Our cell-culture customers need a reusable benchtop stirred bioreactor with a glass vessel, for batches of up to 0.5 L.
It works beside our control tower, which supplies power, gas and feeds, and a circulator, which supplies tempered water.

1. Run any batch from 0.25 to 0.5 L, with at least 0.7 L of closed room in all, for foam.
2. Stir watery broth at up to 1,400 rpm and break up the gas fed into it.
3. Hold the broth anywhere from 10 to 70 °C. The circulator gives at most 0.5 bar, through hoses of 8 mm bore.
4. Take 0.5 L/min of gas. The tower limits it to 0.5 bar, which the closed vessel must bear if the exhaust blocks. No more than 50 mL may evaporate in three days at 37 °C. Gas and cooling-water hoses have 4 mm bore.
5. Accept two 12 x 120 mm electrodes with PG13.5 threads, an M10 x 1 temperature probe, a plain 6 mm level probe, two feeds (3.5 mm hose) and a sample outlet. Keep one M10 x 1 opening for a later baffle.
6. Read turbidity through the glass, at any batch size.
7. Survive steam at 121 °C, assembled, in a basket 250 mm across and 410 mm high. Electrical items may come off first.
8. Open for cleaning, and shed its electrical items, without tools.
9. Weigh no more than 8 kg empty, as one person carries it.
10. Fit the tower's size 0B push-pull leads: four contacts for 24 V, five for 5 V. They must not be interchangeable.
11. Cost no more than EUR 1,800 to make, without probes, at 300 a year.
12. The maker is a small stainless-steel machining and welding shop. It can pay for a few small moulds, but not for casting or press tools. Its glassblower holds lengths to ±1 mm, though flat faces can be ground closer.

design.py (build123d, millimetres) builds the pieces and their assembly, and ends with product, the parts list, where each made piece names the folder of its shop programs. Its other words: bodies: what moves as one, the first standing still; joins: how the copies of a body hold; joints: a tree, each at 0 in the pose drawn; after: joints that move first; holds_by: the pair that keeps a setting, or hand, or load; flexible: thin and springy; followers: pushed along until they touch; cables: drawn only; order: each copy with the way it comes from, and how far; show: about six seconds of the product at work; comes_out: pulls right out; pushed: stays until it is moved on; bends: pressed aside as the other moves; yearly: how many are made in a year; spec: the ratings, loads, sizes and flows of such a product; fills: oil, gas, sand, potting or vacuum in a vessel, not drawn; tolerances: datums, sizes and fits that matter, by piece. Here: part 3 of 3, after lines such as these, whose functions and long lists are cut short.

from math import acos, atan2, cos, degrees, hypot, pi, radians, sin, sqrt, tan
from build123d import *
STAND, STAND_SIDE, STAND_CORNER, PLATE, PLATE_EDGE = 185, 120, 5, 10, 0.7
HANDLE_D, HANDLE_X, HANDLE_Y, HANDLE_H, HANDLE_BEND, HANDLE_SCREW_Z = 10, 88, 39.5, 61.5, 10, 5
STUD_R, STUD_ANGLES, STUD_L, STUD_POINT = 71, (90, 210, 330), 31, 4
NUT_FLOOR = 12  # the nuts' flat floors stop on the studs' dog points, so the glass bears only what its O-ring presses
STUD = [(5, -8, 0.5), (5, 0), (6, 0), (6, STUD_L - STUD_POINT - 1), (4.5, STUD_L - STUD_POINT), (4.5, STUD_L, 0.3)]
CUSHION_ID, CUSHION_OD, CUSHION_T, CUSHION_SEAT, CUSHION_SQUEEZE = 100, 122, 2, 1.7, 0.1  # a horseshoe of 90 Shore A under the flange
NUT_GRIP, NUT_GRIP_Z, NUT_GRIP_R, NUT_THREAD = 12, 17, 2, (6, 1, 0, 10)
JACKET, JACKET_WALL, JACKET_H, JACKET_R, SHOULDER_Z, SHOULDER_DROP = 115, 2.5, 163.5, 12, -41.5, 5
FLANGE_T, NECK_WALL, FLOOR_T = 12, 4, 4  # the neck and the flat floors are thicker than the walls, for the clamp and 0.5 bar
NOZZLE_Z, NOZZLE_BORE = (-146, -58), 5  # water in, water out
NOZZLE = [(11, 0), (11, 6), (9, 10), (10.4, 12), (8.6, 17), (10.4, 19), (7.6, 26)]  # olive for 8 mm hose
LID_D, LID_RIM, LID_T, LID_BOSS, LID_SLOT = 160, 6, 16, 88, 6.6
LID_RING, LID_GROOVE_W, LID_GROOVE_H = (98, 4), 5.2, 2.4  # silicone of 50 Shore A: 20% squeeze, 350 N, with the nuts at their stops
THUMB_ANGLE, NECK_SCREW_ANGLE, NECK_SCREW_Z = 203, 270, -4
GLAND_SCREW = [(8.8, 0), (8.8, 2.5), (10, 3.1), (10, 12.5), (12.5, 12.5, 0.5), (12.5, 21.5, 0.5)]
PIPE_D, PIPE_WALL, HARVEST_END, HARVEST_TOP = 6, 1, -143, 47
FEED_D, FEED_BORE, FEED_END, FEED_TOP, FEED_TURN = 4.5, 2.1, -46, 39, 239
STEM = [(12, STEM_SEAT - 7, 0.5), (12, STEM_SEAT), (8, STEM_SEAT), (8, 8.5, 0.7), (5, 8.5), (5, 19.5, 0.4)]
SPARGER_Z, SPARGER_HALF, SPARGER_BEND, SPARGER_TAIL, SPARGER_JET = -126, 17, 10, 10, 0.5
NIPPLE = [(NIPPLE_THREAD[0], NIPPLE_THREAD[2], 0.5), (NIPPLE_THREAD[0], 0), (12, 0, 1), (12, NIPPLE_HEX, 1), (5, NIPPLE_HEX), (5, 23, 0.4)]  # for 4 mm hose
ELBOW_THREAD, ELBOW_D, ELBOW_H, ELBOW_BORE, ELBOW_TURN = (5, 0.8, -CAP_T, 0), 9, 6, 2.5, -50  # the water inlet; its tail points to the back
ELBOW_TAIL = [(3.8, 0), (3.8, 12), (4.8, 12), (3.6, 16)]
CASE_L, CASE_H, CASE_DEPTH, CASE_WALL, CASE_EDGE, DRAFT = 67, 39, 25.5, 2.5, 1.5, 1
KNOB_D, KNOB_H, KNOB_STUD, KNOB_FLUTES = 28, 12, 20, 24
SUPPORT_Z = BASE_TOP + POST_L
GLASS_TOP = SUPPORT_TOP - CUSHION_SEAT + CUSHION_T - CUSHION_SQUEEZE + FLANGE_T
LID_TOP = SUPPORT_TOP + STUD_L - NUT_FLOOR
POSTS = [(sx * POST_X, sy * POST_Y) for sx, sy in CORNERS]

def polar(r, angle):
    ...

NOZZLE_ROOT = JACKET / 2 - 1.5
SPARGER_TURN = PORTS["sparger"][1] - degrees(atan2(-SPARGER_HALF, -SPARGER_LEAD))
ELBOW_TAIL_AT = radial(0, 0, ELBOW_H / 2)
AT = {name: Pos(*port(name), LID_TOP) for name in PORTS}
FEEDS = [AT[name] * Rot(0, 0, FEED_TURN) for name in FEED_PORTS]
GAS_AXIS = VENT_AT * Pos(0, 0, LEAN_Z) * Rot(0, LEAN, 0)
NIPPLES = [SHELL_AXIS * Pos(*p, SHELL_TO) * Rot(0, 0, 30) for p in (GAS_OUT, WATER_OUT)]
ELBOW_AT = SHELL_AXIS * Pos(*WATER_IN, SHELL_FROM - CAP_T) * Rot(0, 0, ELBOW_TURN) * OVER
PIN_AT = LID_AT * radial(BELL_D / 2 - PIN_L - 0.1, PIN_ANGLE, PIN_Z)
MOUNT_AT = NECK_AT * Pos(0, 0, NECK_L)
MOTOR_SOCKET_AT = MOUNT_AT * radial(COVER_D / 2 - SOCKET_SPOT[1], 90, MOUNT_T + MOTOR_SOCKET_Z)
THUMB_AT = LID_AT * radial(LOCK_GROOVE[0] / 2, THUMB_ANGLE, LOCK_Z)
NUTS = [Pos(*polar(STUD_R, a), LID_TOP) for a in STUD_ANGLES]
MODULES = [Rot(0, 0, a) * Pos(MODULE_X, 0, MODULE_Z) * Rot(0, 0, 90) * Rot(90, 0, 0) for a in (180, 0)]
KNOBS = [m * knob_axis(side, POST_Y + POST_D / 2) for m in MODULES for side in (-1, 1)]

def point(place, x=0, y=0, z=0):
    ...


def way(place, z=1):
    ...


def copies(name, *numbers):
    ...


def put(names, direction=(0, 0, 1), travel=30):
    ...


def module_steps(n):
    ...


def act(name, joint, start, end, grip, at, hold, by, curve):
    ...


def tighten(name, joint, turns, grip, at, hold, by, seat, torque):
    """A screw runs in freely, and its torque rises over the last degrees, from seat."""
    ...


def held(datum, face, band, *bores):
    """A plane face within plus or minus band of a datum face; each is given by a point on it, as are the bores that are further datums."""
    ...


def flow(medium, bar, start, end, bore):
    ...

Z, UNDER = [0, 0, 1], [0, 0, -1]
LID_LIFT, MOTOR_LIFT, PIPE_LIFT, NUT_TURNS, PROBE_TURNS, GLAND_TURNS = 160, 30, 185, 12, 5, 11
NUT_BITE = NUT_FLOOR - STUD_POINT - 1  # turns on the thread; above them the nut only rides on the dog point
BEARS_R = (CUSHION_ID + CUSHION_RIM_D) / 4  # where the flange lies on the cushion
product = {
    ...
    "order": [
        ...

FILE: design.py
        *[{"group": f"feed {n}", "steps": [put(f"Feed tube-{n}"), put(f"Feed branch-{n}", (*polar(1, FEED_TURN), 0), 10), put(f"Feed body-{n}", UNDER, 60)]} for n in (1, 2)],
        {"group": "sparger", "steps": [put("Sparger tube-1"), put("Sparger plug-1", (*polar(1, SPARGER_TURN - 90), 0), 3.5), put("Sparger stem-1"), put("Sparger O-ring-1", Z, 40)]},
        {"group": "condenser", "steps": [
            put("Gas tube-1"), *[put(f"{name}-1", way(GAS_AXIS), 130) for name in ("Condenser collar", "Lower cap", "Upper cap", "Condenser shell")],
            put("Condenser screw-1", UNDER, 35), put("Thrust ring-1", UNDER, 10), put("Condenser O-ring-1", UNDER, 10),
            *[put(copies(name, 1, 2), way(GAS_AXIS), 10) for name in ("Nipple O-ring", "Nipple")], put("Water elbow-1", way(ELBOW_AT), 5)]},
        {"group": "spindle", "steps": [
            put("Shaft-1"), put("Shaft circlip-1", Z, 65), put(["Bearing inner ring-1", "Bearing outer ring-1"], Z, 65), put("Bearing spacer-1", Z, 60),
            put(["Bearing inner ring-2", "Bearing outer ring-2"], Z, 35)]},
        {"group": "drive", "steps": [
            put("Bearing housing-1"), put("Shaft seal-1", Z, 60), put("@spindle", Z, 170), put("Bore circlip-1"), put("Shaft circlip-2"),
            put("Top seal-1"), put("Jaw hub-1"), put("Set screw-5", (1, 0, 0), 8), put("Housing O-ring-1", UNDER, 115)]},
        {"group": "head", "steps": [
            put("Lid-1"), put("Lid O-ring-1", UNDER, 20), put(copies("Port O-ring", 1, 2), Z, 10), put("@feed 1", Z, 50), put("@feed 2", Z, 50),
            put(copies("Feed nut", 1, 2), UNDER, 35), put("@drive", Z, 115),
            put("@turbine", UNDER, 35), put("Set screw-6", (1, 0, 0), 8), put("@sparger", UNDER, 40), put("Sparger nut-1"),
            put(copies("Port O-ring", 3, 4, 5, 6), Z, 10), put(["Blind plug-1", *copies("Gland body", 1, 2)]), put(copies("Gland O-ring", 1, 2)),
            put(copies("Gland ferrule", 1, 2)), put(copies("Gland screw", 1, 2))]},
        put("@head", Z, LID_LIFT), put(copies("Lid nut", 1, 2, 3), Z, 14),
        put("Harvest pipe-1", Z, PIPE_LIFT), put("Level probe-1", Z, 170), put(["Temperature probe-1", "Temperature plug-1"], Z, 125),
        put(copies("Probe O-ring", 1, 2), Z, 15), put(["pH probe-1", "pH probe nut-1"], Z, 135), put("Oxygen probe-1", Z, 140), put("@condenser", Z, 20),
        {"group": "hood", "steps": [put("Motor cover-1"), put("Socket nut-3", Z, 20), put("Motor socket-1", way(MOTOR_SOCKET_AT), 12)]},
        {"group": "neck", "steps": [put("Motor neck-1"), put("Motor pin-1", way(PIN_AT), 8)]},
        {"group": "motor unit", "steps": [
            put(["Motor-1", "Motor shaft-1"]), put("Tongue-1", UNDER, 15), put("Tongue screw-1", (1, 0, 0), 8), put("Motor flange-1", UNDER, 40),
            put(copies("Motor screw", 1, 2, 3), UNDER), put("@neck", UNDER), put("Neck screw-1", (*polar(1, NECK_SCREW_ANGLE), 0), 6),
            put("@hood", Z, 65), put("Motor cap-1", Z, 8)]},
        put("@motor unit", Z, 55), put("Thumb screw-1", way(THUMB_AT), 6),
        *module_steps(1), *module_steps(2),
    ],
    # The faces between the nuts' stops and the lid's O-ring, which set its squeeze
    "tolerances": {
        "Stud": held(((STUD[1][0] + STUD[2][0]) / 4, 0, 0), (0, 0, STUD_L), 0.05),
        "Lid nut": held((NUT_THREAD[0], 0, 0), (0, 0, NUT_FLOOR), 0.05),
        "Lid": held((STUD_R, 0, 0), ((LID_RING[0] + LID_GROOVE_W) / 2, 0, LID_GROOVE_H - LID_RIM), 0.05),
        "Support": held((0, CUSHION_OD / 2 + 3, PLATE), (0, BEARS_R, PLATE - CUSHION_SEAT), 0.05, *[(*p, 1) for p in POSTS[::2]]),
        "Cushion": held((0, BEARS_R, 0), (0, BEARS_R, CUSHION_T), 0.15),
        "Vessel": held((0, BEARS_R, -FLANGE_T), (0, BEARS_R, 0), 0.1),
    },
    "show": [{"light": True, "seconds": 1}, {"move": {"rotor": 1440}, "seconds": 5, "steady": True}],
    "fills": [{"in": "Vessel-1", "of": "water", "litres": 0.5}],
    "spec": {
        "size": [None, STAND, 365], "grams": 6770, "volts": 24, "watts": 30, "rpm": 1400, "bar": 0.5, "range_c": [5, 121],
        "meets": ["water", "ethanol", "autoclave"],  # the motor unit and the modules come off before autoclaving
        "wetted": ["Vessel-1", "Lid-1", "Lid O-ring-1", "Bearing housing-1", "Shaft seal-1", "Shaft-1", "Turbine hub-1", "Blade-1", "Sparger tube-1", "Sparger stem-1",
                   "Harvest pipe-1", "Feed tube-1", "Gland body-1", "Blind plug-1", "Gas tube-1", "pH probe-1", "Oxygen probe-1", "Level probe-1", "Temperature probe-1",
                   "Set screw-6", "Sparger plug-1", "Feed body-1", "Feed branch-1", "Feed nut-1", "Thrust ring-1", "Upper cap-1", "Nipple-1",
                   *[f"{name} O-ring-1" for name in ("Housing", "Port", "Gland", "Probe", "Sparger", "Condenser", "Nipple")]],
        "mates": [["Lid-1", "PG13.5 port"], ["Lid-1", "electrode 12 hole"]],
        "loads": [{"in": "Vessel-1", "bar": 0.5}, {"joint": "rotor", "newton_metres": 0.2},  # the motor's peak torque
                  *[{"on": f"Handle-{n}", "newtons": 70, "way": Z, "at": [side * HANDLE_X, 0, SUPPORT_Z + HANDLE_H]} for n, side in ((1, -1), (2, 1))]],
        "flows": [
            flow("air", 0.5, point(AT["sparger"], z=STEM[-1][1] - 1), point(NIPPLES[0], z=NIPPLE[-1][1] - 1), SPARGER_JET),
            flow("water", 0.5, *[[0, NOZZLE_ROOT + NOZZLE[-1][1] - 1, GLASS_TOP + z] for z in NOZZLE_Z], NOZZLE_BORE),
            flow("water", 0.5, point(ELBOW_AT * ELBOW_TAIL_AT, z=ELBOW_TAIL[-1][1] - 1), point(NIPPLES[1], z=NIPPLE[-1][1] - 1), ELBOW_BORE),
            flow("water", 0.5, point(FEEDS[0], z=FEED_TOP - 1), point(AT["harvest"], z=HARVEST_TOP - 1), FEED_BORE)],
        "acts": [
            act("seat the glass", "glass", 160, 0, "Vessel-1", [0, -JACKET / 2, GLASS_TOP - JACKET_H / 2], "Support-1", ["its weight, lifted over the cushion's rim"], [[160, 1], [80, 1], [60, 7], [5, 7], [0, 1]]),
            act("lower the lid", "lid", LID_LIFT, 0, "Lid-1", [0, -LID_D / 2, LID_TOP - LID_RIM / 2], "Base-1", ["weight"], [[LID_LIFT, -29], [0, -29]]),
            act("tighten a lid nut", "nut 2", 360 * NUT_BITE, 0, "Lid nut-2", point(NUTS[1], z=24), "Handle-1", [["Lid O-ring-1", "Vessel-1"], ["Lid nut-2", "Stud-2"]],
                [[360 * NUT_BITE, 10], [290, 10], [145, 50], [10, 140], [0, 700]]),
            tighten("screw in the pH probe", "pH probe", PROBE_TURNS, "pH probe nut-1", point(AT["pH"], z=15), "Handle-2", [["pH probe nut-1", "Probe O-ring-1"]], 130, 1000),
            act("set the harvest pipe", "harvest pipe", 30, 0, "Harvest pipe-1", point(AT["harvest"], z=HARVEST_TOP - 5), "Handle-1",
                [["Gland O-ring-1", "Harvest pipe-1"]], [[30, 4], [29, 3], [0, 3]]),
            tighten("fitting nut", "gland 1", GLAND_TURNS, "Gland screw-1", point(AT["harvest"], x=-GLAND_SCREW[-1][0] / 2, z=32), "Handle-1", [["Gland screw-1", "Gland ferrule-1"]], 30, 400),
            {"act": "lift", "mate": "bench", "grip": "Handle-1", "at": [-HANDLE_X, 0, SUPPORT_Z + HANDLE_H], "by": ["weight"], "curve": [[0, 70], [100, 70]], "source": "worked"},
            act("lower a module to the liquid", "module 1", 0, -60, "Module shell-1", point(MODULES[0], z=CASE_DEPTH / 2, y=CASE_H / 2), "Handle-2", ["weight"], [[0, -1], [-60, -1]]),
            tighten("clamp a module", "knob 2", 2, "Knob-2", point(KNOBS[1], z=KNOB_STUD + KNOB_H / 2), "Module shell-1", [["Knob-2", "Post-1"]], 40, 300),
            {"act": "hose on barb", "mate": "silicone hose 8 mm", "grip": "Vessel-1", "at": [0, NOZZLE_ROOT + NOZZLE[-1][1], GLASS_TOP + NOZZLE_Z[1]], "hold": "Vessel-1",
             "by": ["hose stretch"], "curve": [[0, 0], [7, 22], [9, 16], [14, 30], [18, 25]], "source": "worked"},
            act("mount the motor", "motor", MOTOR_LIFT, 0, "Motor cover-1", point(MOUNT_AT, z=40), "Handle-1", ["weight"], [[MOTOR_LIFT, -4.5], [0, -4.5]]),
            tighten("lock the motor", "thumb screw", 2, "Thumb screw-1", point(THUMB_AT, z=17.5), "Motor cover-1", [["Thumb screw-1", "Bearing housing-1"]], 20, 250),
        ],
    },
}
